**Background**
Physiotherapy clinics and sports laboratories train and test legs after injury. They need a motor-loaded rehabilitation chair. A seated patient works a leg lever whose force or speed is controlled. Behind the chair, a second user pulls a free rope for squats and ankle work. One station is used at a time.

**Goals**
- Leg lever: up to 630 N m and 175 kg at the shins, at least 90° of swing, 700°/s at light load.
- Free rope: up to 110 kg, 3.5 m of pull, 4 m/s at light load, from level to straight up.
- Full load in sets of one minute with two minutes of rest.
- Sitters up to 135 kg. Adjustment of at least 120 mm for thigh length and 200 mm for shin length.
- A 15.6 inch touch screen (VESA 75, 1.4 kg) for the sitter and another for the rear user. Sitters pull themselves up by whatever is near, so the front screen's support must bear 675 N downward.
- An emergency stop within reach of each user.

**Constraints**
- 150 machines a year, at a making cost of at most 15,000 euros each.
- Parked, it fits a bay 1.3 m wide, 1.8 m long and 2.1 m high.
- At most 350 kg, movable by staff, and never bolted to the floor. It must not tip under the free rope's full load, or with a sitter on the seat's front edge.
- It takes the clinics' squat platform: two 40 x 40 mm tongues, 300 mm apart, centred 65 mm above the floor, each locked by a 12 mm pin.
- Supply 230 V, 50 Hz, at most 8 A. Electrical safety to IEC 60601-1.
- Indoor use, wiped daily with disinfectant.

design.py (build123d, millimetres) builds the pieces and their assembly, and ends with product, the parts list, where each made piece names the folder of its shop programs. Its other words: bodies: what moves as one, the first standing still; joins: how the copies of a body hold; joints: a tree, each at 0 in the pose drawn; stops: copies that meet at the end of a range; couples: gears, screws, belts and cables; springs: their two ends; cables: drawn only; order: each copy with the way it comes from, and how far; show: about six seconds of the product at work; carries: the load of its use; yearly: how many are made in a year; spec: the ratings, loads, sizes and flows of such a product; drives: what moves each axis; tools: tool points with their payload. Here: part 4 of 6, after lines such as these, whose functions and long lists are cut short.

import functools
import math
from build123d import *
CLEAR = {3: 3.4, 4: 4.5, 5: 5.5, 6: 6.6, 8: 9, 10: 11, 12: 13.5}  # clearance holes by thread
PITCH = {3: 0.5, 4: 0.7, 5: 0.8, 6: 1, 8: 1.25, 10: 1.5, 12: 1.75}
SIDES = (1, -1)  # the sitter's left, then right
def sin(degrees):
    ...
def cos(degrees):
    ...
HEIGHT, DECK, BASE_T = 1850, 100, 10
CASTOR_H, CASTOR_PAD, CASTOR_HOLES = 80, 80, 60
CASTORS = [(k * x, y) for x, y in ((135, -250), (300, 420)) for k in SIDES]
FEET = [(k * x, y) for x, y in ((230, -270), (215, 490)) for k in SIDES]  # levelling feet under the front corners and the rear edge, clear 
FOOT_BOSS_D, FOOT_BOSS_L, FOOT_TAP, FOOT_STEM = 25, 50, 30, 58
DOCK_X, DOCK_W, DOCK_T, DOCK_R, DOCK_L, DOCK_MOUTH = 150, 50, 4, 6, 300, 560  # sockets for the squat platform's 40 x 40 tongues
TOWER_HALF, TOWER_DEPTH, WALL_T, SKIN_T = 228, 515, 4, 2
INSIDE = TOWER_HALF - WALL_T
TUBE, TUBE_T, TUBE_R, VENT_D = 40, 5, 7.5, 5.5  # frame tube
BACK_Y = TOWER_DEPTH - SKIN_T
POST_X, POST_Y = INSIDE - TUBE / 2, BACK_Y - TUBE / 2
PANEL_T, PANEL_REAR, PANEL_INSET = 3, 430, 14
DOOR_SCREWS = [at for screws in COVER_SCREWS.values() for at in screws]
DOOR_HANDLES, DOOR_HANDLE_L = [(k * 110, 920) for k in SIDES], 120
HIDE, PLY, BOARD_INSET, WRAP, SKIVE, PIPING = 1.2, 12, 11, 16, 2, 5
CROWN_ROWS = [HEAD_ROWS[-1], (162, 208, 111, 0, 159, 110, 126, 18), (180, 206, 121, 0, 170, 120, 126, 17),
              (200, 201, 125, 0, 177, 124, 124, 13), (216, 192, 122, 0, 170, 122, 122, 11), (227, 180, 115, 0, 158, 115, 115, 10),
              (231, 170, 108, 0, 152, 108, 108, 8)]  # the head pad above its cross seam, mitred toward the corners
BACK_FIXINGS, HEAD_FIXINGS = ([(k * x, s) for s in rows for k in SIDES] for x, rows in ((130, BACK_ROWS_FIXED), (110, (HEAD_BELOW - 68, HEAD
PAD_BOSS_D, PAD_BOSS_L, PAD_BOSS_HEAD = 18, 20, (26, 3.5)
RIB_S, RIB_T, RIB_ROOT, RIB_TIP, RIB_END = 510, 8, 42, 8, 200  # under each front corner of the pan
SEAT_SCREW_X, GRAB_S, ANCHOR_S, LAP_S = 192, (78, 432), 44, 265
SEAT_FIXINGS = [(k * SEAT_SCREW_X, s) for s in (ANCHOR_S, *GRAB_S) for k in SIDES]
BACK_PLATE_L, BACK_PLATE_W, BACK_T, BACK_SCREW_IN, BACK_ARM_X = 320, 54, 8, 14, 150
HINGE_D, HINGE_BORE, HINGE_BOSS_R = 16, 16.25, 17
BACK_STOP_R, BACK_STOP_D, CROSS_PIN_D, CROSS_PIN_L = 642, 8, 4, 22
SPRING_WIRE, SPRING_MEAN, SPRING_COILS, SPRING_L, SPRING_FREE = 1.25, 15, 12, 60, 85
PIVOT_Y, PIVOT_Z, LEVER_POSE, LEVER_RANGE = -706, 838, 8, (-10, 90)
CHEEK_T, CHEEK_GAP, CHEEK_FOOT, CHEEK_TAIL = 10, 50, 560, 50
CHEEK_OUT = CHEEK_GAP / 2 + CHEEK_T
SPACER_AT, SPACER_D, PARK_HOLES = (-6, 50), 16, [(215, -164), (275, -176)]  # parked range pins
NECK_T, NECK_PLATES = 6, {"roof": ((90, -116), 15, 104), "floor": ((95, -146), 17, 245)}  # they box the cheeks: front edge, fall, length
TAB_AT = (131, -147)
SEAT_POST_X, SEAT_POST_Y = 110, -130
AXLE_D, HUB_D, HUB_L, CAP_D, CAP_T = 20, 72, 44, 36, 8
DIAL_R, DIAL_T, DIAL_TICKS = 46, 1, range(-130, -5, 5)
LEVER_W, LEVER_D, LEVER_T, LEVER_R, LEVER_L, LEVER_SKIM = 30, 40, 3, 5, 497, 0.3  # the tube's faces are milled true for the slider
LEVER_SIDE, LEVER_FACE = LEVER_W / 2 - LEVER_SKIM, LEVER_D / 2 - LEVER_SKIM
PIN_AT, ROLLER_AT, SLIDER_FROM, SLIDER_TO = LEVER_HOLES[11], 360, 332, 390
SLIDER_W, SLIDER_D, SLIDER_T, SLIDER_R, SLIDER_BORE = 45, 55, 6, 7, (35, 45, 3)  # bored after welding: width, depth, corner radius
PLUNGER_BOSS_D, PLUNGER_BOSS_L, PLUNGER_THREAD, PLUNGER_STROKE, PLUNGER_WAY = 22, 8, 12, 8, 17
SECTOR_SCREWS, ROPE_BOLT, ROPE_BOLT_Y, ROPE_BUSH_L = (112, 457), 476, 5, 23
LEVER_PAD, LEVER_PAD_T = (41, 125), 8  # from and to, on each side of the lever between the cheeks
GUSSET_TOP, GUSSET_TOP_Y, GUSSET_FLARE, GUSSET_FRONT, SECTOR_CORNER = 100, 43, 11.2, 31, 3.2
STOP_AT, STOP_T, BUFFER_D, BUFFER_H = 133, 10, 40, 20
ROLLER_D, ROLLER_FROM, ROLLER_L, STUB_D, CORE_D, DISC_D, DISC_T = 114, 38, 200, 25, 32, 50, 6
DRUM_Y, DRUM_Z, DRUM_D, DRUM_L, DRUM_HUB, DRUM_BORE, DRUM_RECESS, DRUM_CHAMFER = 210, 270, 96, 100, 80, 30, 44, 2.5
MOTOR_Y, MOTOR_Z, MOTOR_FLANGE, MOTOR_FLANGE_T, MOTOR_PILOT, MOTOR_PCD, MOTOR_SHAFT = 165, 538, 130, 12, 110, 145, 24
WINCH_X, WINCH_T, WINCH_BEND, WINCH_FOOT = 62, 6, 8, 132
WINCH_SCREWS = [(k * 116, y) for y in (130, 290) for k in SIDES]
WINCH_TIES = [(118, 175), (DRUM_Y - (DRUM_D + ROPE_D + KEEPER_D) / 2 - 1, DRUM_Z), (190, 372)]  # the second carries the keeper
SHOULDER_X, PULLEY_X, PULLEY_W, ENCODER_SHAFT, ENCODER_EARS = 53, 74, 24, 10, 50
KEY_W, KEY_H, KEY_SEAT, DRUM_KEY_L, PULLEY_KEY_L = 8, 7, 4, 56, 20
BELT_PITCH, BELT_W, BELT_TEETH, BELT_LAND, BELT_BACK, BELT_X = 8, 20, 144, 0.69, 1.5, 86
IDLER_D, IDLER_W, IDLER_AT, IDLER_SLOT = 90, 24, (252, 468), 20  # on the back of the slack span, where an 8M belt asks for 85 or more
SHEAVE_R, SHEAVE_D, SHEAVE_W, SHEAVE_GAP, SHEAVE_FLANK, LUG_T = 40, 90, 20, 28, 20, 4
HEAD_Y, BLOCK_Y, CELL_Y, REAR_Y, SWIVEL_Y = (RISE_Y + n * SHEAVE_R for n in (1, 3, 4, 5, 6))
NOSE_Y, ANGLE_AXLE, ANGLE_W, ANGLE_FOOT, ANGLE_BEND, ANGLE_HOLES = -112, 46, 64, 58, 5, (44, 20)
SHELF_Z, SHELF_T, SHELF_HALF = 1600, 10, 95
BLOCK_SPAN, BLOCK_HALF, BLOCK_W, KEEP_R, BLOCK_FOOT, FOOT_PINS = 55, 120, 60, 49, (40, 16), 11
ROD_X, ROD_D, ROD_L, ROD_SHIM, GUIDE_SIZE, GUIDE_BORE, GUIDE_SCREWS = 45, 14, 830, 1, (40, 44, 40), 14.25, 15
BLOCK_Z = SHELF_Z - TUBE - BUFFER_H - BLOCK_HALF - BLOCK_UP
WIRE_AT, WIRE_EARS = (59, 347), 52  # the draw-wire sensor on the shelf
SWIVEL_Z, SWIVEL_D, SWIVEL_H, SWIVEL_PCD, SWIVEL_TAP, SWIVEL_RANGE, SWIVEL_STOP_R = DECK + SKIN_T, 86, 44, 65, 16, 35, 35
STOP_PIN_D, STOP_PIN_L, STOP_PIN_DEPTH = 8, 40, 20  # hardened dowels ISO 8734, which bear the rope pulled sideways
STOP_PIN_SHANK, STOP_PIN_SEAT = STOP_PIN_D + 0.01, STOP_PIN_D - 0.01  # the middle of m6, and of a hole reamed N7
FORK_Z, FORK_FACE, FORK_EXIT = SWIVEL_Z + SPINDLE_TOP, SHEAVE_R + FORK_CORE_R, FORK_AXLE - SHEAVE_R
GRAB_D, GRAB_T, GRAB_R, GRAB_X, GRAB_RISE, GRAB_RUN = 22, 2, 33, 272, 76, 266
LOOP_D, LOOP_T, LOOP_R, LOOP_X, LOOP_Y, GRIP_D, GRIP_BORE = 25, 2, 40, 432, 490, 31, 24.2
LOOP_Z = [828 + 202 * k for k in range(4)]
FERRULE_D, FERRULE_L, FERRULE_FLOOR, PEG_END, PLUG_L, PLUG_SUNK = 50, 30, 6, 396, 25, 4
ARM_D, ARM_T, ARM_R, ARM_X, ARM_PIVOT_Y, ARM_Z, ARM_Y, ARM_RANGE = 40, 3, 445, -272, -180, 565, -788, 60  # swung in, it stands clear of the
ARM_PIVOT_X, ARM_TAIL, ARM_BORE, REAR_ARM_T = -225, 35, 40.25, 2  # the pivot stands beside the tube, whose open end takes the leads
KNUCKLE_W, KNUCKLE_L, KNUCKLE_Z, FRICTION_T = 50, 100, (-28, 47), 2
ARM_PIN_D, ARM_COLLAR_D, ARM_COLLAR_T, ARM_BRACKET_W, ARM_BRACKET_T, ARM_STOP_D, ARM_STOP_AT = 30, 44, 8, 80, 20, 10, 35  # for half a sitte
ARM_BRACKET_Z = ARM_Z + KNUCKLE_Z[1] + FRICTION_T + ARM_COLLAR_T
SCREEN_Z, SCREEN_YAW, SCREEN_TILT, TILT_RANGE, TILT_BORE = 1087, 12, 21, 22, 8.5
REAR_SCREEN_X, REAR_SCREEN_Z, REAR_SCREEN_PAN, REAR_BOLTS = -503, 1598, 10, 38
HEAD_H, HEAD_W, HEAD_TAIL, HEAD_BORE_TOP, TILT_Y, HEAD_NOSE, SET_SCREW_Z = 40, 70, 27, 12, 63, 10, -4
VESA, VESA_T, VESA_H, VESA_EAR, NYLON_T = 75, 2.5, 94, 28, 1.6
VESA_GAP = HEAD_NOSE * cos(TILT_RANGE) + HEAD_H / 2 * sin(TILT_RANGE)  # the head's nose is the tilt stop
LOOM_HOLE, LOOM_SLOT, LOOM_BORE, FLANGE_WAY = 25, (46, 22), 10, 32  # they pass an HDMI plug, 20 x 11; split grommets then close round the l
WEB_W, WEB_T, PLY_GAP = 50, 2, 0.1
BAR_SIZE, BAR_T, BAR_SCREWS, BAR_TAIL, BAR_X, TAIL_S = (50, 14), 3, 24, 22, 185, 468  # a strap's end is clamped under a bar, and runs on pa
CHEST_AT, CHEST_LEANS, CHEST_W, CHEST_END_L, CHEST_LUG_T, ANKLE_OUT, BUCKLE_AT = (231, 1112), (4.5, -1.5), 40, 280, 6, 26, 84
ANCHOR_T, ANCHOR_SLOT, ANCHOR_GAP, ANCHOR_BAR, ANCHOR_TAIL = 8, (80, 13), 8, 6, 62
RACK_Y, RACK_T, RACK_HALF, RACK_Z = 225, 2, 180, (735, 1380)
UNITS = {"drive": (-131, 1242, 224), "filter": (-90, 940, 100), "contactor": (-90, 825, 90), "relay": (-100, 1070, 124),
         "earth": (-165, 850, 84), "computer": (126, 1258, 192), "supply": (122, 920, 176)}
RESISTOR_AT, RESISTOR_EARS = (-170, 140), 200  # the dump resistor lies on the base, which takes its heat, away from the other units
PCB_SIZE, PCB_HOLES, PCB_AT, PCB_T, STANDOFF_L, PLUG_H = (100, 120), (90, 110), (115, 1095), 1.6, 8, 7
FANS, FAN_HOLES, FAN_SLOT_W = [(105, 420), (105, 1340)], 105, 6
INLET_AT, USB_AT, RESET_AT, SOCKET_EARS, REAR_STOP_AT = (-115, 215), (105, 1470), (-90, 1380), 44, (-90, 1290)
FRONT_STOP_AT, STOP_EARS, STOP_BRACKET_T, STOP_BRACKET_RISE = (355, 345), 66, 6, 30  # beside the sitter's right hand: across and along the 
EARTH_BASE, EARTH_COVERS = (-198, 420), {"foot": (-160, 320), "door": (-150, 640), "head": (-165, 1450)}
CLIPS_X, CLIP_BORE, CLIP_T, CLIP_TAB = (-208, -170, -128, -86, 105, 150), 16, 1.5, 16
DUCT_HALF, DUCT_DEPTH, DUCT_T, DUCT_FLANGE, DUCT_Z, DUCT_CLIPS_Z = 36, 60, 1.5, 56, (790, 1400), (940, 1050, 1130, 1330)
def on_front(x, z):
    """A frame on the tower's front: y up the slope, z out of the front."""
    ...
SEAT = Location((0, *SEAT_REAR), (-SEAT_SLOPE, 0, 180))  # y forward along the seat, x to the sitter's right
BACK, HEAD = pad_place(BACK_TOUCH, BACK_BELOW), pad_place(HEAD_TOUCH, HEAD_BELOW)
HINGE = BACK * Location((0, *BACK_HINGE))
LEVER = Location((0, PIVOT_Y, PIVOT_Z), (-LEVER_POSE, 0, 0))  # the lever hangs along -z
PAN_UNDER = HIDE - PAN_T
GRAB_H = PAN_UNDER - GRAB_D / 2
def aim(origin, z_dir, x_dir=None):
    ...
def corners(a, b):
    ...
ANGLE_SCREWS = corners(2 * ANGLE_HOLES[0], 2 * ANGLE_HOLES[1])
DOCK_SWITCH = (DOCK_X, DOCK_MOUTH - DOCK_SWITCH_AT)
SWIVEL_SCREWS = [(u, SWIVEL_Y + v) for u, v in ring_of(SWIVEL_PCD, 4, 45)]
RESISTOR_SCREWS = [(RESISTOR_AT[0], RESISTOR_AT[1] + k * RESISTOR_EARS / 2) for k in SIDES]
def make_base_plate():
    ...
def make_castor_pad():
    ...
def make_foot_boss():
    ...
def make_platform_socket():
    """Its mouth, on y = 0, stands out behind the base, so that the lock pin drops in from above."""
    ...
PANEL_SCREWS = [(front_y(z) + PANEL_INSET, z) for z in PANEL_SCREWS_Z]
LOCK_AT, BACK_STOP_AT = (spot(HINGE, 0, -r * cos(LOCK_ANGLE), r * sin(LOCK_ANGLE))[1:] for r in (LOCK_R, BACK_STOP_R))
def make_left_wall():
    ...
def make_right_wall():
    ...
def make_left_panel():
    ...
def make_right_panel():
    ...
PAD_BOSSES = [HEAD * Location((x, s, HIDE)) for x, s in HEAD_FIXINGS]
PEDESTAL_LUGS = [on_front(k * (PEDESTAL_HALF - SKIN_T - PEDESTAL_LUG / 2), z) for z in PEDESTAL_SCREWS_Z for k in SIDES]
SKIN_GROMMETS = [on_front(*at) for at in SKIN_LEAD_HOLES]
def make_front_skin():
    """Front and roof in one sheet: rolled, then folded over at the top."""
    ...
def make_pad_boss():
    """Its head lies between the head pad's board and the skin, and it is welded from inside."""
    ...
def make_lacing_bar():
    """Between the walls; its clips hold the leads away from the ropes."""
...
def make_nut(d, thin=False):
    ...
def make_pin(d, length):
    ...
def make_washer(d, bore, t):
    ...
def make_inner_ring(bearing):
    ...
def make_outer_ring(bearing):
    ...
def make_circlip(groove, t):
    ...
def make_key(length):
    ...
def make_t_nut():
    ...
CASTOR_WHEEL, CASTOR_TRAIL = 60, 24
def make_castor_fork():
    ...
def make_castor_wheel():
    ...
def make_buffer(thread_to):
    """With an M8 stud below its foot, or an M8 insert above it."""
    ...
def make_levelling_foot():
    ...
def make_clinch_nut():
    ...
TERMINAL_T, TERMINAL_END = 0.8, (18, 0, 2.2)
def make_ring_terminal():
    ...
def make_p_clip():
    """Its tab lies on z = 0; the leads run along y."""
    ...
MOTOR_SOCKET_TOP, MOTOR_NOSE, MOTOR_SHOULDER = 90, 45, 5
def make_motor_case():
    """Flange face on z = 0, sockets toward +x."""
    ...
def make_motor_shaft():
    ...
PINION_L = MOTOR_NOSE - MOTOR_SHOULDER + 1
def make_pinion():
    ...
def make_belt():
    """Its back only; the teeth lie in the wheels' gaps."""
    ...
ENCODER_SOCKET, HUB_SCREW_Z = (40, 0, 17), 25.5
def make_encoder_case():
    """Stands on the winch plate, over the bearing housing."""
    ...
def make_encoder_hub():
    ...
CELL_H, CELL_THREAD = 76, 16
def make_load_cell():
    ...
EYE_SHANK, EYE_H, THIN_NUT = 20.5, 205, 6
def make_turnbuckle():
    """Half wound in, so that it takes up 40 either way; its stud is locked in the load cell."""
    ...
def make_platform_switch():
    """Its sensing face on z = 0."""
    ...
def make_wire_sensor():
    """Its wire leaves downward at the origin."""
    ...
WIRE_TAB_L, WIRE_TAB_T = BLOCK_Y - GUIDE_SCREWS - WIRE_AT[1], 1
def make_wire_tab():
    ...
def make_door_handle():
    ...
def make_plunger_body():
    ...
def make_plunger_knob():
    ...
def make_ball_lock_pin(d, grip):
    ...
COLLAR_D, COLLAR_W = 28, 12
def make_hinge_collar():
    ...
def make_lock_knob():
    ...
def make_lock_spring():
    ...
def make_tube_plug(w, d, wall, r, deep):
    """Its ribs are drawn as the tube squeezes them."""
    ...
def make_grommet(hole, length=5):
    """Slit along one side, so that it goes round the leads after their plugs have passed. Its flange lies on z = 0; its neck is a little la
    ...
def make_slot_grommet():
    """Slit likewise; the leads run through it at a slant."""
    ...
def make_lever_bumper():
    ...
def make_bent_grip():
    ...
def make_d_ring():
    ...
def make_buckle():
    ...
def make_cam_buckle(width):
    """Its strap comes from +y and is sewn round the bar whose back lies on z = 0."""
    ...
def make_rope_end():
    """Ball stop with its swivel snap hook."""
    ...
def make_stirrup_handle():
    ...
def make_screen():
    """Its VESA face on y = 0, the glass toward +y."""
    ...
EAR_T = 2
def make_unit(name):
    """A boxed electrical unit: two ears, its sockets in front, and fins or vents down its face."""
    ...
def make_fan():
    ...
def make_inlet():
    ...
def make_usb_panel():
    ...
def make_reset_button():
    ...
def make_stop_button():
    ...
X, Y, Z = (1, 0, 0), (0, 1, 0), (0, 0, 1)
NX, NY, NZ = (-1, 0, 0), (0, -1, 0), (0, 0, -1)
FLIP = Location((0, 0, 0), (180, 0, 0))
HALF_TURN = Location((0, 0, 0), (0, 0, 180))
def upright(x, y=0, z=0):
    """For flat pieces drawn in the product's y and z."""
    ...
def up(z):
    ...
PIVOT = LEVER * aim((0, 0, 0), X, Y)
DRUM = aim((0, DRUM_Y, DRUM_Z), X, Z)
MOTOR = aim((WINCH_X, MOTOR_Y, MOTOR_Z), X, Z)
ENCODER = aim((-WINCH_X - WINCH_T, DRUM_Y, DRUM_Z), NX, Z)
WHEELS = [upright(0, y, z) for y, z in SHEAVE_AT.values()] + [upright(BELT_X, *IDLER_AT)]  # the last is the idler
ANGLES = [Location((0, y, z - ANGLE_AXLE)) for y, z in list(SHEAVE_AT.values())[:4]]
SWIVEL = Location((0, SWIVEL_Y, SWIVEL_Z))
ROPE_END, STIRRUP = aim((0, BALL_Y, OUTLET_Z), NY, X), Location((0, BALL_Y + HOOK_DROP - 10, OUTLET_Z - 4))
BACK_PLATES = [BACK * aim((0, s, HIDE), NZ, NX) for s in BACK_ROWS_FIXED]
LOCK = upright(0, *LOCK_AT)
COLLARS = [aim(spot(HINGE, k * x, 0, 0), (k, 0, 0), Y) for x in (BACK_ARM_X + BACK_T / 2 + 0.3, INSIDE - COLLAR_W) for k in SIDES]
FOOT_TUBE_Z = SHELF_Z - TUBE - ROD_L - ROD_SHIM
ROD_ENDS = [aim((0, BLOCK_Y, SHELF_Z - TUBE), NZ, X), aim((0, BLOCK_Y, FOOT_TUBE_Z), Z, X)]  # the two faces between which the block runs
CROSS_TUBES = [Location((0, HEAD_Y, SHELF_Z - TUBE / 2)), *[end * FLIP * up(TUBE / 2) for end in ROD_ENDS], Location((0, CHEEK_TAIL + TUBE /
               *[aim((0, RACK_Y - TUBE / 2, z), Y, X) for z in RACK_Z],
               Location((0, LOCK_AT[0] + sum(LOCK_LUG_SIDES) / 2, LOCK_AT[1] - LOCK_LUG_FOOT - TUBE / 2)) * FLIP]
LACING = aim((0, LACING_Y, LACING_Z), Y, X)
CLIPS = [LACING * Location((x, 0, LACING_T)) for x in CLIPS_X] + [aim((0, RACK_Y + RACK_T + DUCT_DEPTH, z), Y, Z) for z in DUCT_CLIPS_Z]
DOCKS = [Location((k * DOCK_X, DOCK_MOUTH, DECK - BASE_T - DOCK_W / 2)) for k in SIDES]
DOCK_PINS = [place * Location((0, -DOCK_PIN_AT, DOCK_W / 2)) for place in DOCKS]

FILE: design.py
NECKS = [Location((0, PIVOT_Y + y, PIVOT_Z + z), (-fall, 0, 0)) for (y, z), fall, _ in NECK_PLATES.values()]
PARKED_PINS = [aim((-CHEEK_OUT, PIVOT_Y + y, PIVOT_Z + z), NX) for y, z in PARK_HOLES]
GUIDE_HEADS = [aim((k * (GUIDE_FROM + GUIDE_SIZE[0]), BLOCK_Y + n * GUIDE_SCREWS, BLOCK_Z), (k, 0, 0), Y) for k in SIDES for n in SIDES]  # the second holds the wire's tab
WIRE_SENSOR = Location((*WIRE_AT, SHELF_Z + SHELF_T))
LEVER_HOME = Location((0, PIVOT_Y, PIVOT_Z), (-LEVER_POSE - LEVER_RANGE[0], 0, 0))
STOP = LEVER_HOME * aim((0, gusset_y(STOP_AT), -STOP_AT), (0, -cos(GUSSET_FLARE), -sin(GUSSET_FLARE)), X) * up(-BUFFER_H)
PLUNGER = LEVER * aim((0, -SLIDER_D / 2 - PLUNGER_BOSS_L, -PIN_AT), NY, X)
ROLLERS = [LEVER * aim((k * ROLLER_FROM, 0, -ROLLER_AT), (k, 0, 0), Y) for k in SIDES]
PAD_PLACES = {"seat": SEAT, "back": BACK, "head": HEAD}
BOSSES = [aim((k * TOWER_HALF, LOOP_Y, z), (k, 0, 0), Y) for k in SIDES for z in LOOP_Z]
LOOPS = [Location((k * LOOP_FROM, LOOP_Y, LOOP_Z[0]), (0, 0, 90 - 90 * k)) for k in SIDES]
LOOP_ENDS = [b for n, b in enumerate(BOSSES) if n % 4 in (0, 3)]
PEGS = [b for n, b in enumerate(BOSSES) if n % 4 in (1, 2)]
ARM, ARM_PIVOT = (Location((x, ARM_PIVOT_Y, ARM_Z)) for x in (ARM_X, ARM_PIVOT_X))
ARM_FOOT, ARM_WASHER_T = ARM_PIVOT * up(KNUCKLE_Z[0]) * FLIP, 4
HEADS = [Location((ARM_X, ARM_Y, SCREEN_Z), (0, 0, SCREEN_YAW)), aim((REAR_SCREEN_X, LOOP_Y, REAR_SCREEN_Z), NX, Z)]
TILTS = [head * Location((0, TILT_Y, 0), (angle, 0, 0)) for head, angle in zip(HEADS, (-SCREEN_TILT, REAR_SCREEN_PAN))]
SCREENS = [tilt * Location((0, VESA_GAP + VESA_T, 0), (0, turn, 0)) for tilt, turn in zip(TILTS, (0, 90))]
REAR_ARM = aim((-TOWER_HALF, LOOP_Y, REAR_SCREEN_Z), NX, NZ)
SLOT_GROMMETS, ARM_BUSH = [ARM * ARM_SLOT, REAR_ARM * up(REAR_FLANGE_T) * REAR_SLOT], ARM * aim(ARM_PATH[0], Y)
SLEEVE, SLEEVE_L = aim((TUBE - INSIDE, POST_Y, REAR_SCREEN_Z), X), TUBE + WALL_T
SCREEN_CLIP = ARM * ARM_CLIP * Location((-CLIP_TAB, 0, 0))
ANCHOR = SEAT * Location((-SEAT_SCREW_X, ANCHOR_S, PAN_UNDER), (0, 0, 180))
RIGHT_ANCHOR = SEAT * Location((SEAT_SCREW_X, ANCHOR_S, PAN_UNDER - ANCHOR_T)) * FLIP
TABS = [Location((k * CHEEK_OUT, PIVOT_Y + TAB_AT[0], PIVOT_Z + TAB_AT[1]), (0, 0, -90 * k)) for k in SIDES]
RINGS = [tab * Location((0, 5.7, -TAB_DROP - 0.2)) for tab in TABS]
LAP_EYE = ANCHOR * Location((ANCHOR_SLOT[0], ANCHOR_SLOT[1] + (ANCHOR_GAP + ANCHOR_BAR) / 2, 0))
RIGHT_EYE = LAP_EYE * Location((-2 * (SEAT_SCREW_X + ANCHOR_SLOT[0]), 0, 0))
THIGH_END = SEAT * Location((0, LAP_S, 0), (0, 0, -90))
CHEST_LUGS = [on_front(k * CHEST_AT[0], CHEST_AT[1]) * Location((0, 0, 0), (0, 0, lean)) for k, lean in zip(SIDES, CHEST_LEANS)]
CHESTS = [lug * Location((0, 0, CHEST_LUG_T), (-90, 0, 0)) for lug in CHEST_LUGS]
BARS = [SEAT * bar * up(PAN_UNDER - WEB_T) * FLIP for bar in PAN_BARS] + [chest * aim(*CHEST_BAR, X) for chest in CHESTS] + [tab * aim((0, TAB_T, 0), Y, X) for tab in TABS]
BAR_HEADS = [bar * Location((k * BAR_SCREWS / 2, 0, BAR_T)) for bar in BARS for k in SIDES]
BELT_BUCKLES = [RIGHT_EYE * aim((0, -PLY_AT - WEB_T / 2, -BELT_END_L), NY, X), THIGH_END * aim((0, GRAB_X - THIGH_HUG - WEB_T / 2, THIGH_END_H), NY, X)]
HEAD_TOP = HEAD * Location((0, CROWN_ROWS[-1][0], 0))
FRONT_STOP = SEAT * Location((*FRONT_STOP_AT, STOP_BRACKET_TOP))
RACK_FACE = RACK_Y + RACK_T


def facing_rear(x, z, y):
    return aim((x, y, z), Y, NX)


UNIT_PLACES = {name: facing_rear(x, z, RACK_FACE) for name, (x, z, _) in UNITS.items()} | {"resistor": Location((*RESISTOR_AT, DECK))}
PCB = facing_rear(*PCB_AT, RACK_Y + STANDOFF_L)
INLET, USB, RESET, REAR_STOP = (facing_rear(*at, TOWER_DEPTH) for at in (INLET_AT, USB_AT, RESET_AT, REAR_STOP_AT))
EARTHS = [aim((*EARTH_BASE, DECK - BASE_T), Z, X)] + [aim((x, TOWER_DEPTH, z), NY, NZ) for x, z in EARTH_COVERS.values()]
EARTH_FACES = [place * up(t) for place, t in zip(EARTHS, (BASE_T, SKIN_T, SKIN_T, SKIN_T))]  # left bare of paint
TERMINALS = [face * up(NUTS[5][1]) for face in EARTH_FACES]
UNIT_FIXINGS = [facing_rear(x, z, RACK_FACE) for x, z in UNIT_SCREWS + DUCT_SCREWS]
SOCKET_FIXINGS = [place * Location((k * u / 2, k * v / 2, 0))
                  for place, u, v in ((FRONT_STOP, 0, STOP_EARS), (REAR_STOP, 0, STOP_EARS), *[(place, SOCKET_EARS, 0) for place in (RESET, USB, INLET)]) for k in SIDES]


def flap_place(k):
    foot, top = (Vector(k * x, s, h) for x, s, h in (FLAP_FOOT, FLAP_TOP))
    normal = Vector(k * sin(FLAP_FLARE), 0, -cos(FLAP_FLARE)).cross(top - foot)
    return BACK * aim(foot + Vector(k * 1.2, 0, 0), normal, (top - foot).cross(normal))


if __name__ == "__main__":
    castor_pad, cross_tube, seat_post, pad_boss = make_castor_pad(), make_cross_tube(), make_seat_post(), make_pad_boss()
    cheek, seat_rib, back_flap, thigh_tab, end_cap = make_cheek(), make_seat_rib(), make_back_flap(), make_thigh_tab(), make_end_cap()
    liner, stub, core, roller_foam, roller_cover, disc = make_liner(), make_roller_stub(), make_roller_core(), make_roller_foam(), make_roller_cover(), make_roller_disc()
    tie, housing, sheave, bush, angle = make_winch_tie(), make_drum_housing(), make_sheave(), make_sheave_bush(), make_sheave_angle()
    block_plate, guide, guide_rod, fork_plate = make_block_plate(), make_block_guide(), make_guide_rod(), make_fork_plate()
    seat_handle, side_loop, loop_plug, ferrule, peg = make_seat_handle(), make_side_loop(), make_loop_plug(), make_ferrule(), make_peg()
    foot_boss, anchor, lever_pad, block_foot, handle_plug = make_foot_boss(), make_belt_anchor(), make_lever_pad(), make_block_foot(), make_handle_plug()
    friction_washer, screen_head, screen_bracket = make_friction_washer(), make_screen_head(), make_screen_bracket()
    platform_socket, pedestal_lug, strap_lug, strap_bar, eye_patch = make_platform_socket(), make_pedestal_lug(), make_strap_lug(), make_strap_bar(), make_eye_patch()
    hub_bush, hub_spacer, pulley_spacer, roller_gather, roller_end = make_hub_bush(), make_hub_spacer(), make_pulley_spacer(), make_roller_gather(), make_roller_end()
    back_plate, back_arm, lock_lug = make_back_plate(), make_back_arm(), make_lock_lug()
    hub_bearings = [PIVOT * up(HUB_L / 2 - WIDE[3]), PIVOT * up(-HUB_L / 2)]
    big_bearings = [DRUM * up(SHOULDER_X), DRUM * up(-SHOULDER_X - BIG[3]), SWIVEL, SWIVEL * up(SWIVEL_H - BIG[3])]
    caps = [PIVOT * up(CHEEK_OUT + DIAL_T), PIVOT * FLIP * up(CHEEK_OUT), DRUM * up(PULLEY_X + PULLEY_W), MOTOR * up(MOTOR_SHOULDER + PINION_L), SWIVEL * FLIP * up(SPACER_L)]
    lug = SHEAVE_GAP / 2 + LUG_T
    assembly = Compound(children=[
        up(DECK - BASE_T) * make_base_plate(),  # Base plate-1
        *[Location((x, y, CASTOR_H)) * castor_pad for x, y in CASTORS],  # Castor pad
        *[Location((x, y, DECK - BASE_T - FOOT_BOSS_L)) * foot_boss for x, y in FEET],  # Foot boss
        *[Location((x, y, 0)) * make_levelling_foot() for x, y in FEET],  # Levelling foot
        *[Location((x, y, DECK - BASE_T - FOOT_BOSS_L - THIN_NUT)) * make_nut(12, thin=True) for x, y in FEET],  # Foot nut
        *[place * platform_socket for place in DOCKS],  # Platform socket
        *[place * make_ball_lock_pin(12, DOCK_W) for place in DOCK_PINS],  # Platform pin
        Location((*DOCK_SWITCH, DECK - BASE_T - DOCK_T)) * make_platform_switch(),  # Platform switch-1
        Location((*DOCK_SWITCH, DECK)) * make_nut(12, thin=True),  # Switch nut-1
        Location((POST_X, POST_Y, DECK)) * make_left_post(),  # Left post-1
        Location((-POST_X, POST_Y, DECK)) * make_right_post(),  # Right post-1
        upright(INSIDE) * make_left_wall(),  # Left wall-1
        upright(-TOWER_HALF) * make_right_wall(),  # Right wall-1
        *[place * cross_tube for place in CROSS_TUBES],  # Cross tube
        Location() * make_front_skin(),  # Front skin-1
        *[place * FLIP * pad_boss for place in PAD_BOSSES],  # Pad boss
        *[LOCK * up(x) * lock_lug for x in LOCK_LUGS_X],  # Lock lug
        LACING * make_lacing_bar(),  # Lacing bar-1
        *[place * make_p_clip() for place in CLIPS + [SCREEN_CLIP]],  # Lead clip
        *[place * Location((CLIP_TAB, 0, CLIP_T)) * make_button_screw(4, 6) for place in CLIPS + [SCREEN_CLIP]],  # Clip screw
        *[place * Location((CLIP_TAB, 0, -DUCT_T)) * FLIP * make_clinch_nut() for place in CLIPS[len(CLIPS_X):]],  # Clip nut
        *[Location((k * SEAT_POST_X, SEAT_POST_Y, DECK)) * seat_post for k in SIDES],  # Seat post
        Location((0, SEAT_POST_Y, CHEEK_FOOT - TUBE / 2)) * make_seat_bearer(),  # Seat bearer-1
        *[aim((k * BEARER_HALF, SEAT_POST_Y, CHEEK_FOOT - TUBE / 2), (-k, 0, 0), Y) * make_tube_plug(TUBE, TUBE, TUBE_T, TUBE_R, 10) for k in SIDES],  # Bearer plug
        *[upright(x, PIVOT_Y, PIVOT_Z) * cheek for x in (CHEEK_GAP / 2, -CHEEK_OUT)],  # Cheek
        upright(0, PIVOT_Y + SPACER_AT[0], PIVOT_Z + SPACER_AT[1]) * make_cheek_spacer(),  # Cheek spacer-1
        STOP * make_stop_plate(),  # Stop plate-1
        NECKS[0] * make_neck_roof(),  # Neck roof-1
        NECKS[1] * make_neck_floor(),  # Neck floor-1
        Location() * make_pedestal(),  # Pedestal-1
        *[place * pedestal_lug for place in PEDESTAL_LUGS],  # Pedestal lug
        *[place * FLIP * up(SKIN_T) * make_button_screw(6, 10) for place in PEDESTAL_LUGS],  # Pedestal screw
        Location((ARM_PIVOT_X, ARM_PIVOT_Y, ARM_BRACKET_Z)) * make_arm_bracket(),  # Arm bracket-1
        Location((ARM_PIVOT_X, ARM_PIVOT_Y, ARM_BRACKET_Z + ARM_BRACKET_T)) * FLIP * make_arm_pin(),  # Arm pin-1
        *[Location((ARM_PIVOT_X + u, ARM_PIVOT_Y + v, ARM_BRACKET_Z + ARM_BRACKET_T)) * FLIP * make_pin(ARM_STOP_D, 40) for u, v in ARM_STOPS],  # Arm stop
        SEAT * up(PAN_UNDER) * make_seat_pan(),  # Seat pan-1
        *[SEAT * aim((0, RIB_S + k * RIB_T / 2, PAN_UNDER), (0, -k, 0), (k, 0, 0)) * seat_rib for k in SIDES],  # Seat rib
        SEAT * Location((0, FRONT_STOP_AT[1], 0)) * make_stop_bracket(),  # Stop bracket-1
        *[place * strap_lug for place in CHEST_LUGS],  # Strap lug
        *[Location((x, y, CASTOR_H)) * make_castor_fork() for x, y in CASTORS],  # Castor fork
        *[upright(x, y - CASTOR_TRAIL, CASTOR_WHEEL / 2) * make_castor_wheel() for x, y in CASTORS],  # Castor wheel
        *[aim((x + u, y + v, CASTOR_H - 4), NZ) * make_cap_screw(8, 12) for x, y in CASTORS for u, v in corners(CASTOR_HOLES, CASTOR_HOLES)],  # Castor screw
        upright(TOWER_HALF) * make_left_panel(),  # Left panel-1
        upright(-TOWER_HALF - PANEL_T) * make_right_panel(),  # Right panel-1
        *[aim((k * (TOWER_HALF + PANEL_T), y, z), (k, 0, 0)) * make_button_screw(4, 8) for k in SIDES for y, z in PANEL_SCREWS],  # Panel screw
        facing_rear(0, 0, BACK_Y) * make_foot_panel(),  # Foot panel-1
        facing_rear(0, 0, BACK_Y) * make_rear_cover(),  # Rear cover-1
        facing_rear(0, 0, BACK_Y) * make_head_panel(),  # Head panel-1
        *[facing_rear(x, z, TOWER_DEPTH) * make_button_screw(5, 8) for x, z in DOOR_SCREWS],  # Cover screw
        *[facing_rear(x, z, TOWER_DEPTH) * make_door_handle() for x, z in DOOR_HANDLES],  # Door handle
        *[aim((x, BACK_Y, z + k * DOOR_HANDLE_L / 2), NY) * make_button_screw(5, 10) for x, z in DOOR_HANDLES for k in SIDES],  # Door handle screw

        SEAT * make_seat_board(),  # Seat board-1
        SEAT * make_seat_foam(),  # Seat foam-1
        SEAT * make_seat_cover(),  # Seat cover-1
        BACK * make_back_board(),  # Back board-1
        BACK * make_back_foam(),  # Back foam-1
        BACK * make_back_cover(),  # Back cover-1
        HEAD * make_head_board(),  # Head board-1
        HEAD * make_head_foam(),  # Head foam-1
        HEAD * make_head_cover(),  # Head cover-1
        *[place * Location((x, s, HIDE + PLY)) * make_t_nut() for pad, place in PAD_PLACES.items() for x, s in PADS[pad][3]],  # T nut
        *[place * back_plate for place in BACK_PLATES],  # Back plate
        *[BACK * aim((x, s, HIDE - BACK_T), NZ) * make_sunk_screw(8, 20) for x, s in BACK_FIXINGS],  # Back screw
        *[HINGE * upright(k * BACK_ARM_X - BACK_T / 2) * back_arm for k in SIDES],  # Back arm
        HINGE * upright(-BACK_T / 2) * make_back_strut(),  # Back strut-1
        HINGE * upright(-HINGE_ROD_L / 2) * make_hinge_rod(),  # Hinge rod-1
        *[place * make_hinge_collar() for place in COLLARS],  # Hinge collar
        *[place * aim((HINGE_D / 2 + 6, 0, COLLAR_W / 2), X) * make_set_screw(6, 6) for place in COLLARS],  # Collar screw
        upright(LOCK_LUGS_X[1] - 0.5, *BACK_STOP_AT) * make_pin(BACK_STOP_D, 26),  # Back stop-1
        LOCK * make_lock_pin(),  # Lock pin-1
        *[LOCK * aim((-CROSS_PIN_L / 2, 0, x), X) * make_pin(CROSS_PIN_D, CROSS_PIN_L) for x in CROSS_PINS_X],  # Cross pin
        LOCK * up(SPRING_X) * make_lock_spring(),  # Lock spring-1
        LOCK * up(SPRING_X + SPRING_L) * make_washer(24, 13, LOCK_WASHER_T),  # Lock washer-1
        LOCK * up(LOCK_ENDS[0]) * FLIP * make_lock_knob(),  # Lock knob-1
        *[place * FLIP * up(PAD_BOSS_L) * make_cap_screw(8, 30) for place in PAD_BOSSES],  # Head screw
        *[SEAT * aim((x, s, PAN_UNDER - ANCHOR_T), NZ) * make_button_screw(8, 25) for x, s in SEAT_FIXINGS[:2]],  # Seat screw
        *[SEAT * aim((x, s, PAN_UNDER - GRAB_D), NZ) * make_button_screw(8, 40) for x, s in SEAT_FIXINGS[2:]],  # Handle screw
        *[SEAT * Location((0, GRAB_MIDDLE, GRAB_H), (0, 0, turn)) * seat_handle for turn in (0, 180)],  # Seat handle
        *[SEAT * aim((k * GRAB_IN, s, GRAB_H), (k, 0, 0), Z) * handle_plug for s in GRAB_S for k in SIDES],  # Handle plug
        *[flap_place(k) * back_flap for k in SIDES],  # Back flap
        CHESTS[0] * make_chest_strap(),  # Chest strap-1
        CHESTS[1] * make_chest_end(),  # Chest end-1
        CHESTS[1] * aim((0, -WEB_T, -CHEST_END_L), NY, X) * make_cam_buckle(CHEST_W),  # Chest buckle-1
        *[place * anchor for place in (ANCHOR, RIGHT_ANCHOR)],  # Belt anchor
        *[SEAT * Location((x, s, HIDE)) * make_sunk_screw(6, 12) for x, s in ANCHOR_SCREWS],  # Anchor screw
        LAP_EYE * make_lap_loop(),  # Lap loop-1

        RIGHT_EYE * make_belt_end(),  # Belt end-1
        *[place * eye_patch for place in (LAP_EYE, RIGHT_EYE)],  # Eye patch
        SEAT * Location((0, LAP_S, 0), (0, 0, 90)) * make_lap_strap(),  # Lap strap-1
        THIGH_END * make_thigh_end(),  # Thigh end-1
        *[place * make_cam_buckle(WEB_W) for place in BELT_BUCKLES],  # Belt buckle
        SEAT * PAN_BARS[1] * up(PAN_UNDER) * make_lap_tail(),  # Lap tail-1
        *[place * thigh_tab for place in TABS],  # Thigh tab
        *[place * make_d_ring() for place in RINGS],  # D ring
        *[place * strap_bar for place in BARS],  # Strap bar
        *[place * make_button_screw(5, 10) for place in BAR_HEADS[:10]],  # Strap screw
        *[place * make_button_screw(5, 16) for place in BAR_HEADS[10:]],  # Tab screw
        HEAD_TOP * make_head_strap(),  # Head strap-1
        HEAD_TOP * aim((0, WEB_T, BUCKLE_AT), Y, X) * make_buckle(),  # Buckle-1
        Location((TOWER_HALF + ANKLE_OUT, LOOP_Y, LOOP_Z[2])) * make_ankle_strap(),  # Ankle strap-1

        PIVOT * up(-HUB_L / 2) * make_lever_hub(),  # Lever hub-1
        LEVER * make_lever_tube(),  # Lever tube-1
        *[PIVOT * up(z) * lever_pad for z in (LEVER_SIDE, -LEVER_SIDE - LEVER_PAD_T)],  # Lever pad
        PIVOT * up(-HUB_SPACER_L / 2) * hub_spacer,  # Hub spacer-1
        SWIVEL * up(BIG[3]) * make_swivel_spacer(),  # Swivel spacer-1
        PIVOT * make_sector(),  # Sector-1
        *[LEVER * aim((0, LEVER_D / 2 - LEVER_T, -r), NY) * make_cap_screw(8, 16) for r in SECTOR_SCREWS],  # Sector screw
        LEVER * aim((LEVER_SIDE, ROPE_BOLT_Y, -ROPE_BOLT), X) * make_button_screw(6, 40),  # Rope bolt-1
        LEVER * aim((-ROPE_BUSH_L / 2, ROPE_BOLT_Y, -ROPE_BOLT), X) * make_washer(10, 6.2, ROPE_BUSH_L),  # Rope bush-1
        LEVER * aim((-LEVER_SIDE, ROPE_BOLT_Y, -ROPE_BOLT), NX) * make_nut(6),  # Rope nut-1
        LEVER * up(-LEVER_L) * make_tube_plug(LEVER_W, LEVER_D, LEVER_T, LEVER_R, 5),  # Tube plug-1
        LEVER * aim((0, -LEVER_FACE, -SECTOR_SCREWS[1]), NY, X) * make_lever_bumper(),  # Lever bumper-1
        *[place * make_outer_ring(WIDE) for place in hub_bearings],  # Hub outer ring
        *[place * make_inner_ring(WIDE) for place in hub_bearings],  # Hub inner ring
        *[place * make_outer_ring(BIG) for place in big_bearings],  # Big outer ring
        *[place * make_inner_ring(BIG) for place in big_bearings],  # Big inner ring
        PIVOT * up(-AXLE_L / 2) * make_lever_axle(),  # Lever axle-1
        *[PIVOT * side * up(-HUB_L / 2 - HUB_FLANGE) * hub_bush for side in (FLIP, Location())],  # Hub bush
        *[PIVOT * side * up(-CHEEK_GAP / 2) * make_washer(28, AXLE_D + 0.1, HUB_SHIM) for side in (FLIP, Location())],  # Hub shim
        upright(CHEEK_OUT, PIVOT_Y, PIVOT_Z) * make_dial(),  # Dial-1
        *[place * end_cap for place in caps],  # End cap
        *[place * up(CAP_T) * make_sunk_screw(8, 20) for place in caps],  # Cap screw
        *[place * make_ball_lock_pin(8, 2 * CHEEK_OUT) for place in PARKED_PINS],  # Range pin
        STOP * make_buffer(-10),  # Lever buffer-1
        *[end * make_buffer(10) for end in ROD_ENDS],  # Block buffer
        *[end * FLIP * up(TUBE_T) * make_cap_screw(8, 14) for end in ROD_ENDS],  # Buffer screw
        LEVER * make_slider(),  # Slider-1
        *[LEVER * place * liner for place in (up(-SLIDER_FROM) * FLIP, up(-SLIDER_TO))],  # Liner
        *[LEVER * aim((0, SLIDER_D / 2 - 1, -r), Y) * make_set_screw(3, 6) for r in LINER_SCREWS],  # Liner screw
        PLUNGER * up(-PLUNGER_BOSS_L) * make_plunger_boss(),  # Plunger boss-1
        PLUNGER * make_plunger_body(),  # Plunger body-1
        PLUNGER * make_plunger_knob(),  # Plunger knob-1
        *[place * up(-STUB_COLLAR) * stub for place in ROLLERS],  # Roller stub
        *[place * core for place in ROLLERS],  # Roller core
        *[place * roller_foam for place in ROLLERS],  # Roller foam
        *[place * roller_cover for place in ROLLERS],  # Roller cover
        *[place * roller_gather for place in ROLLERS],  # Roller gather
        *[place * roller_end for place in ROLLERS],  # Roller end
        *[place * up(ROLLER_L) * disc for place in ROLLERS],  # Roller disc
        *[place * up(ROLLER_L + DISC_T) * make_sunk_screw(6, 16) for place in ROLLERS],  # Disc screw

        Location() * make_motor_plate(),  # Motor plate-1
        Location() * make_encoder_plate(),  # Encoder plate-1
        *[upright(-WINCH_X, y, z) * tie for y, z in WINCH_TIES],  # Winch tie
        upright(-KEEPER_L / 2, *WINCH_TIES[1]) * make_keeper(),  # Keeper-1
        *[aim((k * (WINCH_X + WINCH_T), y, z), (k, 0, 0)) * make_button_screw(8, 20) for k in SIDES for y, z in WINCH_TIES],  # Tie screw
        *[DRUM * side * up(HOUSING_FROM) * housing for side in (Location(), FLIP)],  # Drum housing
        *[aim((k * (WINCH_X + WINCH_T), y, z), (k, 0, 0)) * make_button_screw(6, 16) for k in SIDES for y, z in HOUSING_SCREWS],  # Housing screw
        DRUM * make_drum_shaft(),  # Drum shaft-1
        DRUM * make_drum(),  # Drum-1
        DRUM * Location((KEYS[0][2] - KEY_SEAT, 0, KEYS[0][0])) * make_key(DRUM_KEY_L),  # Drum key-1
        DRUM * Location((KEYS[1][2] - KEY_SEAT, 0, KEYS[1][0])) * make_key(PULLEY_KEY_L),  # Pulley key-1
        *[DRUM * side * up(DRUM_HUB / 2) * make_circlip(CLIP_GROOVE[0], 1.5) for side in (Location(), FLIP)],  # Drum clip
        *[place * pulley_spacer for place in (DRUM * up(SHOULDER_X + BIG[3]), SWIVEL * FLIP)],  # Pulley spacer
        DRUM * up(PULLEY_X) * make_drum_pulley(),  # Drum pulley-1
        MOTOR * make_motor_case(),  # Motor case-1
        MOTOR * make_motor_shaft(),  # Motor shaft-1
        *[aim((WINCH_X - MOTOR_FLANGE_T, y, z), NX) * make_cap_screw(8, 18) for y, z in MOTOR_SCREWS],  # Motor screw
        MOTOR * up(MOTOR_SHOULDER) * make_pinion(),  # Pinion-1
        upright(BELT_X) * make_belt(),  # Belt-1
        WHEELS[-1] * make_idler(),  # Idler-1
        *[upright(WINCH_X + WINCH_T + 2 * n, *IDLER_AT) * make_washer(20, 10.5, 2) for n in range(2)],  # Idler washer
        ENCODER * make_encoder_case(),  # Encoder case-1
        ENCODER * up(5) * make_encoder_hub(),  # Encoder hub-1
        ENCODER * aim((ENCODER_SHAFT / 2 + 5, 0, 5 + HUB_SCREW_Z), X) * make_set_screw(4, 5),  # Hub set screw-1
        *[ENCODER * Location((0, k * ENCODER_EARS, 8)) * make_cap_screw(4, 14) for k in SIDES],  # Encoder screw
        *[Location((x, y, DECK + WINCH_T)) * make_cap_screw(10, 16) for x, y in WINCH_SCREWS],  # Winch screw

        *[place * sheave for place in WHEELS[:-1]],  # Sheave
        *[place * up(-SMALL[3] / 2) * make_outer_ring(SMALL) for place in WHEELS],  # Small outer ring
        *[place * up(-SMALL[3] / 2) * make_inner_ring(SMALL) for place in WHEELS],  # Small inner ring
        *[place * side * up(-SHEAVE_GAP / 2) * bush for place in WHEELS for side in (Location(), FLIP)],  # Sheave bush
        *[place * up(lug if place is not WHEELS[-1] else SHEAVE_GAP / 2) * make_cap_screw(10, 50) for place in WHEELS],  # Axle bolt
        *[place * FLIP * up(lug if place is not WHEELS[-1] else BELT_X - WINCH_X) * make_nut(10) for place in WHEELS],  # Axle nut
        *[place * side * angle for place in ANGLES for side in (Location(), HALF_TURN)],  # Sheave angle
        *[place * Location((x, y, LUG_T)) * make_cap_screw(8, 12) for place in ANGLES for x, y in ANGLE_SCREWS],  # Angle screw
        *[upright(x, BLOCK_Y, BLOCK_Z) * block_plate for x in (SHEAVE_GAP / 2, -lug)],  # Block plate
        *[Location((0, BLOCK_Y, BLOCK_Z)) * side * Location((GUIDE_FROM, 0, 0)) * guide for side in (Location(), HALF_TURN)],  # Block guide
        *[place * up(WIRE_TAB_T if place is GUIDE_HEADS[1] else 0) * make_cap_screw(4, 45) for place in GUIDE_HEADS],  # Guide screw
        GUIDE_HEADS[1] * make_wire_tab(),  # Wire tab-1
        *[upright(0, BLOCK_Y, BLOCK_Z + k * BLOCK_FOOT_AT) * block_foot for k in SIDES],  # Block foot
        *[upright(-lug, BLOCK_Y + u, BLOCK_Z + v) * make_pin(KEEPER_PIN, 2 * lug) for u, v in BLOCK_PINS],  # Block pin
        *[upright(-lug, SWIVEL_Y + u, FORK_Z + v) * make_pin(KEEPER_PIN, 2 * lug) for u, v in FORK_PINS],  # Keeper pin
        *[place * upright(-lug, 0, ANGLE_AXLE + KEEP_R) * make_pin(KEEPER_PIN, 2 * lug) for place in ANGLES[2:]],  # Head pin
        *[Location((k * ROD_X, BLOCK_Y, FOOT_TUBE_Z)) * guide_rod for k in SIDES],  # Guide rod
        *[ROD_ENDS[0] * Location((k * ROD_X, 0, 0)) * make_washer(12, 6.1, ROD_SHIM) for k in SIDES],  # Rod shim
        *[end * FLIP * Location((k * ROD_X, 0, TUBE_T)) * make_cap_screw(6, 16) for end in ROD_ENDS for k in SIDES],  # Rod screw
        up(SHELF_Z) * make_shelf(),  # Shelf-1
        up(DECK) * make_outlet_hood(),  # Outlet hood-1
        WIRE_SENSOR * make_wire_sensor(),  # Wire sensor-1
        *[Location((x, y, SHELF_Z + SHELF_T + EAR_T)) * make_cap_screw(4, 8) for x, y in WIRE_SCREWS],  # Sensor screw
        *[Location((x, y, SHELF_Z + SHELF_T)) * make_button_screw(5, 16) for x, y in SHELF_SCREWS],  # Shelf screw
        SWIVEL * make_swivel_housing(),  # Swivel housing-1
        *[aim((x, y, DECK - BASE_T), NZ) * make_cap_screw(6, 25) for x, y in SWIVEL_SCREWS],  # Swivel screw
        *[place * make_pin(STOP_PIN_SHANK, STOP_PIN_L) for place in [SWIVEL * Location((u, v, SWIVEL_H - STOP_PIN_DEPTH)) for u, v in SWIVEL_STOPS]],  # Swivel stop
        SWIVEL * make_swivel_spindle(),  # Swivel spindle-1
        *[upright(x, SWIVEL_Y, FORK_Z) * fork_plate for x in (SHEAVE_GAP / 2, -lug)],  # Fork plate
        upright(0, SWIVEL_Y, FORK_Z) * make_fork_core(),  # Fork core-1
        ROPE_END * make_rope_end(),  # Rope end-1
        STIRRUP * make_stirrup_handle(),  # Stirrup handle-1
        Location((0, CELL_Y, DECK)) * make_load_cell(),  # Load cell-1
        aim((0, CELL_Y, DECK - BASE_T), NZ) * make_cap_screw(12, 25),  # Cell screw-1
        Location((0, CELL_Y, DECK + CELL_H)) * make_nut(12, thin=True),  # Eye nut-1
        Location((0, CELL_Y, DECK + CELL_H + THIN_NUT)) * make_turnbuckle(),  # Turnbuckle-1

        *[place * ferrule for place in BOSSES],  # Ferrule
        *[place * side_loop for place in LOOPS],  # Side loop
        *[place * up(FERRULE_FLOOR + PLUG_SUNK) * loop_plug for place in LOOP_ENDS],  # Loop plug
        *[place * end * make_bent_grip() for place in LOOPS for end in (Location(), up(LOOP_PATH[-1][2]) * FLIP)],  # Loop grip
        *[place * up(FERRULE_FLOOR) * peg for place in PEGS],  # Peg
        *[place * up(FERRULE_L) * make_washer(GRIP_D, GRIP_BORE, PEG_L - PEG_HEAD - GRIP_FROM) for place in PEGS],  # Peg grip
        *[place * FLIP * up(WALL_T + TUBE_T) * make_cap_screw(10, 35) for place in BOSSES],  # Boss bolt

        ARM_PIVOT * make_arm_knuckle(),  # Arm knuckle-1
        ARM * make_screen_arm(),  # Screen arm-1
        *[place * friction_washer for place in (ARM_PIVOT * up(KNUCKLE_Z[1]), ARM_FOOT)],  # Friction washer
        ARM_FOOT * up(FRICTION_T) * make_washer(ARM_COLLAR_D, CLEAR[12], ARM_WASHER_T),  # Arm washer-1
        ARM_FOOT * up(FRICTION_T + ARM_WASHER_T) * make_nut(12),  # Arm nut-1
        ARM_FOOT * up(FRICTION_T + ARM_WASHER_T + NUTS[12][1]) * make_nut(12, thin=True),  # Arm lock nut-1
        REAR_ARM * make_rear_flange(),  # Rear flange-1
        REAR_ARM * up(REAR_FLANGE_T) * make_rear_arm(),  # Rear arm-1
        *[REAR_ARM * aim((k * REAR_BOLTS, 0, -WALL_T - TUBE_T), NZ) * make_cap_screw(8, 18) for k in SIDES],  # Flange bolt
        SLEEVE * make_grommet(LOOM_HOLE, SLEEVE_L),  # Lead sleeve-1
        ARM_BUSH * make_grommet(ARM_D - 2 * ARM_T, 8),  # Arm bush-1
        *[place * make_slot_grommet() for place in SLOT_GROMMETS],  # Arm grommet
        *[place * make_grommet(LOOM_HOLE) for place in SKIN_GROMMETS],  # Skin grommet
        *[place * screen_head for place in HEADS],  # Screen head
        *[place * aim((-ARM_D / 2 - 6, 0, SET_SCREW_Z), NX) * make_set_screw(6, 6) for place in HEADS],  # Head set screw
        *[place * screen_bracket for place in TILTS],  # Screen bracket
        *[place * aim((k * HEAD_W / 2, TILT_Y, 0), (k, 0, 0)) * make_washer(16, 8.4, NYLON_T) for place in HEADS for k in SIDES],  # Tilt washer
        *[place * aim((EAR_X + VESA_T, 0, 0), X) * make_button_screw(8, 90) for place in TILTS],  # Tilt bolt
        *[place * aim((-EAR_X - VESA_T, 0, 0), NX) * make_nut(8) for place in TILTS],  # Tilt nut
        *[place * make_screen() for place in SCREENS],  # Screen
        *[place * aim((x, VESA_GAP, z), NY) * make_button_screw(4, 10) for place in TILTS for x, z in corners(VESA, VESA)],  # Screen screw

        Location((0, RACK_Y, 0)) * make_electrics_plate(),  # Electrics plate-1
        *[facing_rear(x, z, RACK_FACE) * make_button_screw(5, 8) for x, z in RACK_SCREWS],  # Rack screw
        UNIT_PLACES["drive"] * make_unit("drive"),  # Servo drive-1
        UNIT_PLACES["resistor"] * make_unit("resistor"),  # Dump resistor-1
        *[Location((x, y, DECK + EAR_T)) * make_button_screw(4, 10) for x, y in RESISTOR_SCREWS],  # Resistor screw
        UNIT_PLACES["filter"] * make_unit("filter"),  # Mains filter-1
        UNIT_PLACES["contactor"] * make_unit("contactor"),  # Contactor-1
        UNIT_PLACES["relay"] * make_unit("relay"),  # Safety relay-1
        UNIT_PLACES["earth"] * make_unit("earth"),  # Earth bar-1
        UNIT_PLACES["computer"] * make_unit("computer"),  # Computer-1
        UNIT_PLACES["supply"] * make_unit("supply"),  # Power supply-1
        Location((0, RACK_FACE, 0)) * make_rope_duct(),  # Rope duct-1
        *[place * up(EAR_T if n < len(UNIT_SCREWS) else DUCT_T) * make_button_screw(4, 6) for n, place in enumerate(UNIT_FIXINGS)],  # Unit screw
        *[place * FLIP * up(RACK_T) * make_clinch_nut() for place in UNIT_FIXINGS],  # Unit nut
        *[facing_rear(x, z, RACK_Y) * make_washer(STANDOFF_D, 3, STANDOFF_L) for x, z in PCB_SCREWS],  # Standoff
        PCB * make_control_board(),  # Control board-1
        *[PCB * Location((u, v, PCB_T)) * make_cap_screw(3, 6) for u, v in corners(*PCB_HOLES)],  # Board screw
        *[aim((x, BACK_Y, z), NY, X) * make_fan() for x, z in FANS],  # Fan
        *[facing_rear(x + u, z + v, TOWER_DEPTH) * make_button_screw(4, 10) for x, z in FANS for u, v in corners(FAN_HOLES, FAN_HOLES)],  # Fan screw
        INLET * make_inlet(),  # Mains inlet-1
        USB * make_usb_panel(),  # USB panel-1
        RESET * make_reset_button(),  # Reset button-1
        *[place * make_stop_button() for place in (FRONT_STOP, REAR_STOP)],  # Stop button
        *[place * up(EAR_T) * make_button_screw(4, 6) for place in SOCKET_FIXINGS],  # Socket screw
        *[place * FLIP * up(SKIN_T) * make_clinch_nut() for place in SOCKET_FIXINGS[2:]],  # Socket nut
        EARTHS[0] * FLIP * make_button_screw(5, 25),  # Base stud-1
        *[place * FLIP * make_button_screw(5, 16) for place in EARTHS[1:]],  # Earth stud
        *[face * make_nut(5) for face in EARTH_FACES],  # Earth nut
        *[place * make_ring_terminal() for place in TERMINALS],  # Earth terminal
        *[place * up(TERMINAL_T) * make_nut(5) for place in TERMINALS],  # Terminal nut
    ])


# ================================================================ Product

def one(name, *numbers):
    return [f"{name}-{n}" for n in numbers or (1,)]


def many(name, count, first=1):
    return one(name, *range(first, first + count))


def made(name, material, finish=None, **more):
    return {name: {"folder": name.lower().replace(" ", "_"), "material": material, **({"finish": finish} if finish else {}), **more}}


def bought(name, what, material=None, finish=None, grams=None, **more):
    given = {"material": material, "finish": finish, "grams": grams}
    return {name: {"bought": what, **{k: v for k, v in given.items() if v}, **more}}

def thread(d, start, end, male=False, pitch=None):
    return {"male": male, "d": d, "pitch": pitch or PITCH[d], "from": list(start), "to": list(end)}


def put(copies, come=None, travel=60, **more):
    return {"put": copies, **({"from": [round(v, 5) for v in come], "travel": travel} if come else {}), **more}


def group(name, steps, come, travel):
    return [{"group": name, "steps": steps}, put(["@" + name], come, travel)]


def pairs(first, second, how):
    """Joins one to one, or one copy to several."""
    return [[a, b, how] for a, b in zip(first * (len(second) // len(first) or 1), second * (len(first) // len(second) or 1))]


STEEL, SHEET, INOX, ALU, ALU_SHEET, ACETAL = "mild steel S235", "steel DC01", "stainless steel 304", "aluminium 6061-T6", "aluminium 5052-H32", "acetal (POM)"
FREE_STEEL, GRAPHITE, GREY, BLACK, ZINC, BRIGHT = "free-cutting steel 11SMnPb30", "#46484e paint", "#8b8d8e plastic", "#141416 plastic", "zinc steel", "stainless steel"
MOTOR_NAME = "interior-magnet AC servo motor 230 V 1.6 kW 10.2 N m (25.5 peak) 1500 rpm (6000 top), flange 130, with 24 V brake, winding sensor and absolute encoder"
PLUNGER_NAME, CASTOR_NAME = "index plunger GN 607, pin 8, M16 x 1.5, spring return", "braked swivel castor 60 mm, 150 kg"
ENCODER_NAME, HANDLE_NAME = "hollow-shaft encoder 58 mm, 5 V, 256 lines, with stator coupling", "stirrup handle with snap hook and ball stop 45"
BODY_PIECES = ["Base plate", "Castor pad", "Foot boss", "Lock lug", "Lacing bar", "Left post", "Right post", "Left wall", "Right wall", "Cross tube", "Pad boss", "Seat post",
               "Seat bearer", "Cheek spacer", "Stop plate", "Neck roof", "Neck floor", "Platform socket", "Pedestal lug", "Strap lug", "Stop bracket", "Arm bracket",
               "Seat pan", "Seat rib", "Back plate", "Back arm", "Back strut", "Arm knuckle", "Screen arm", "Rear flange", "Rear arm", "Screen bracket"]
PIECES = {}
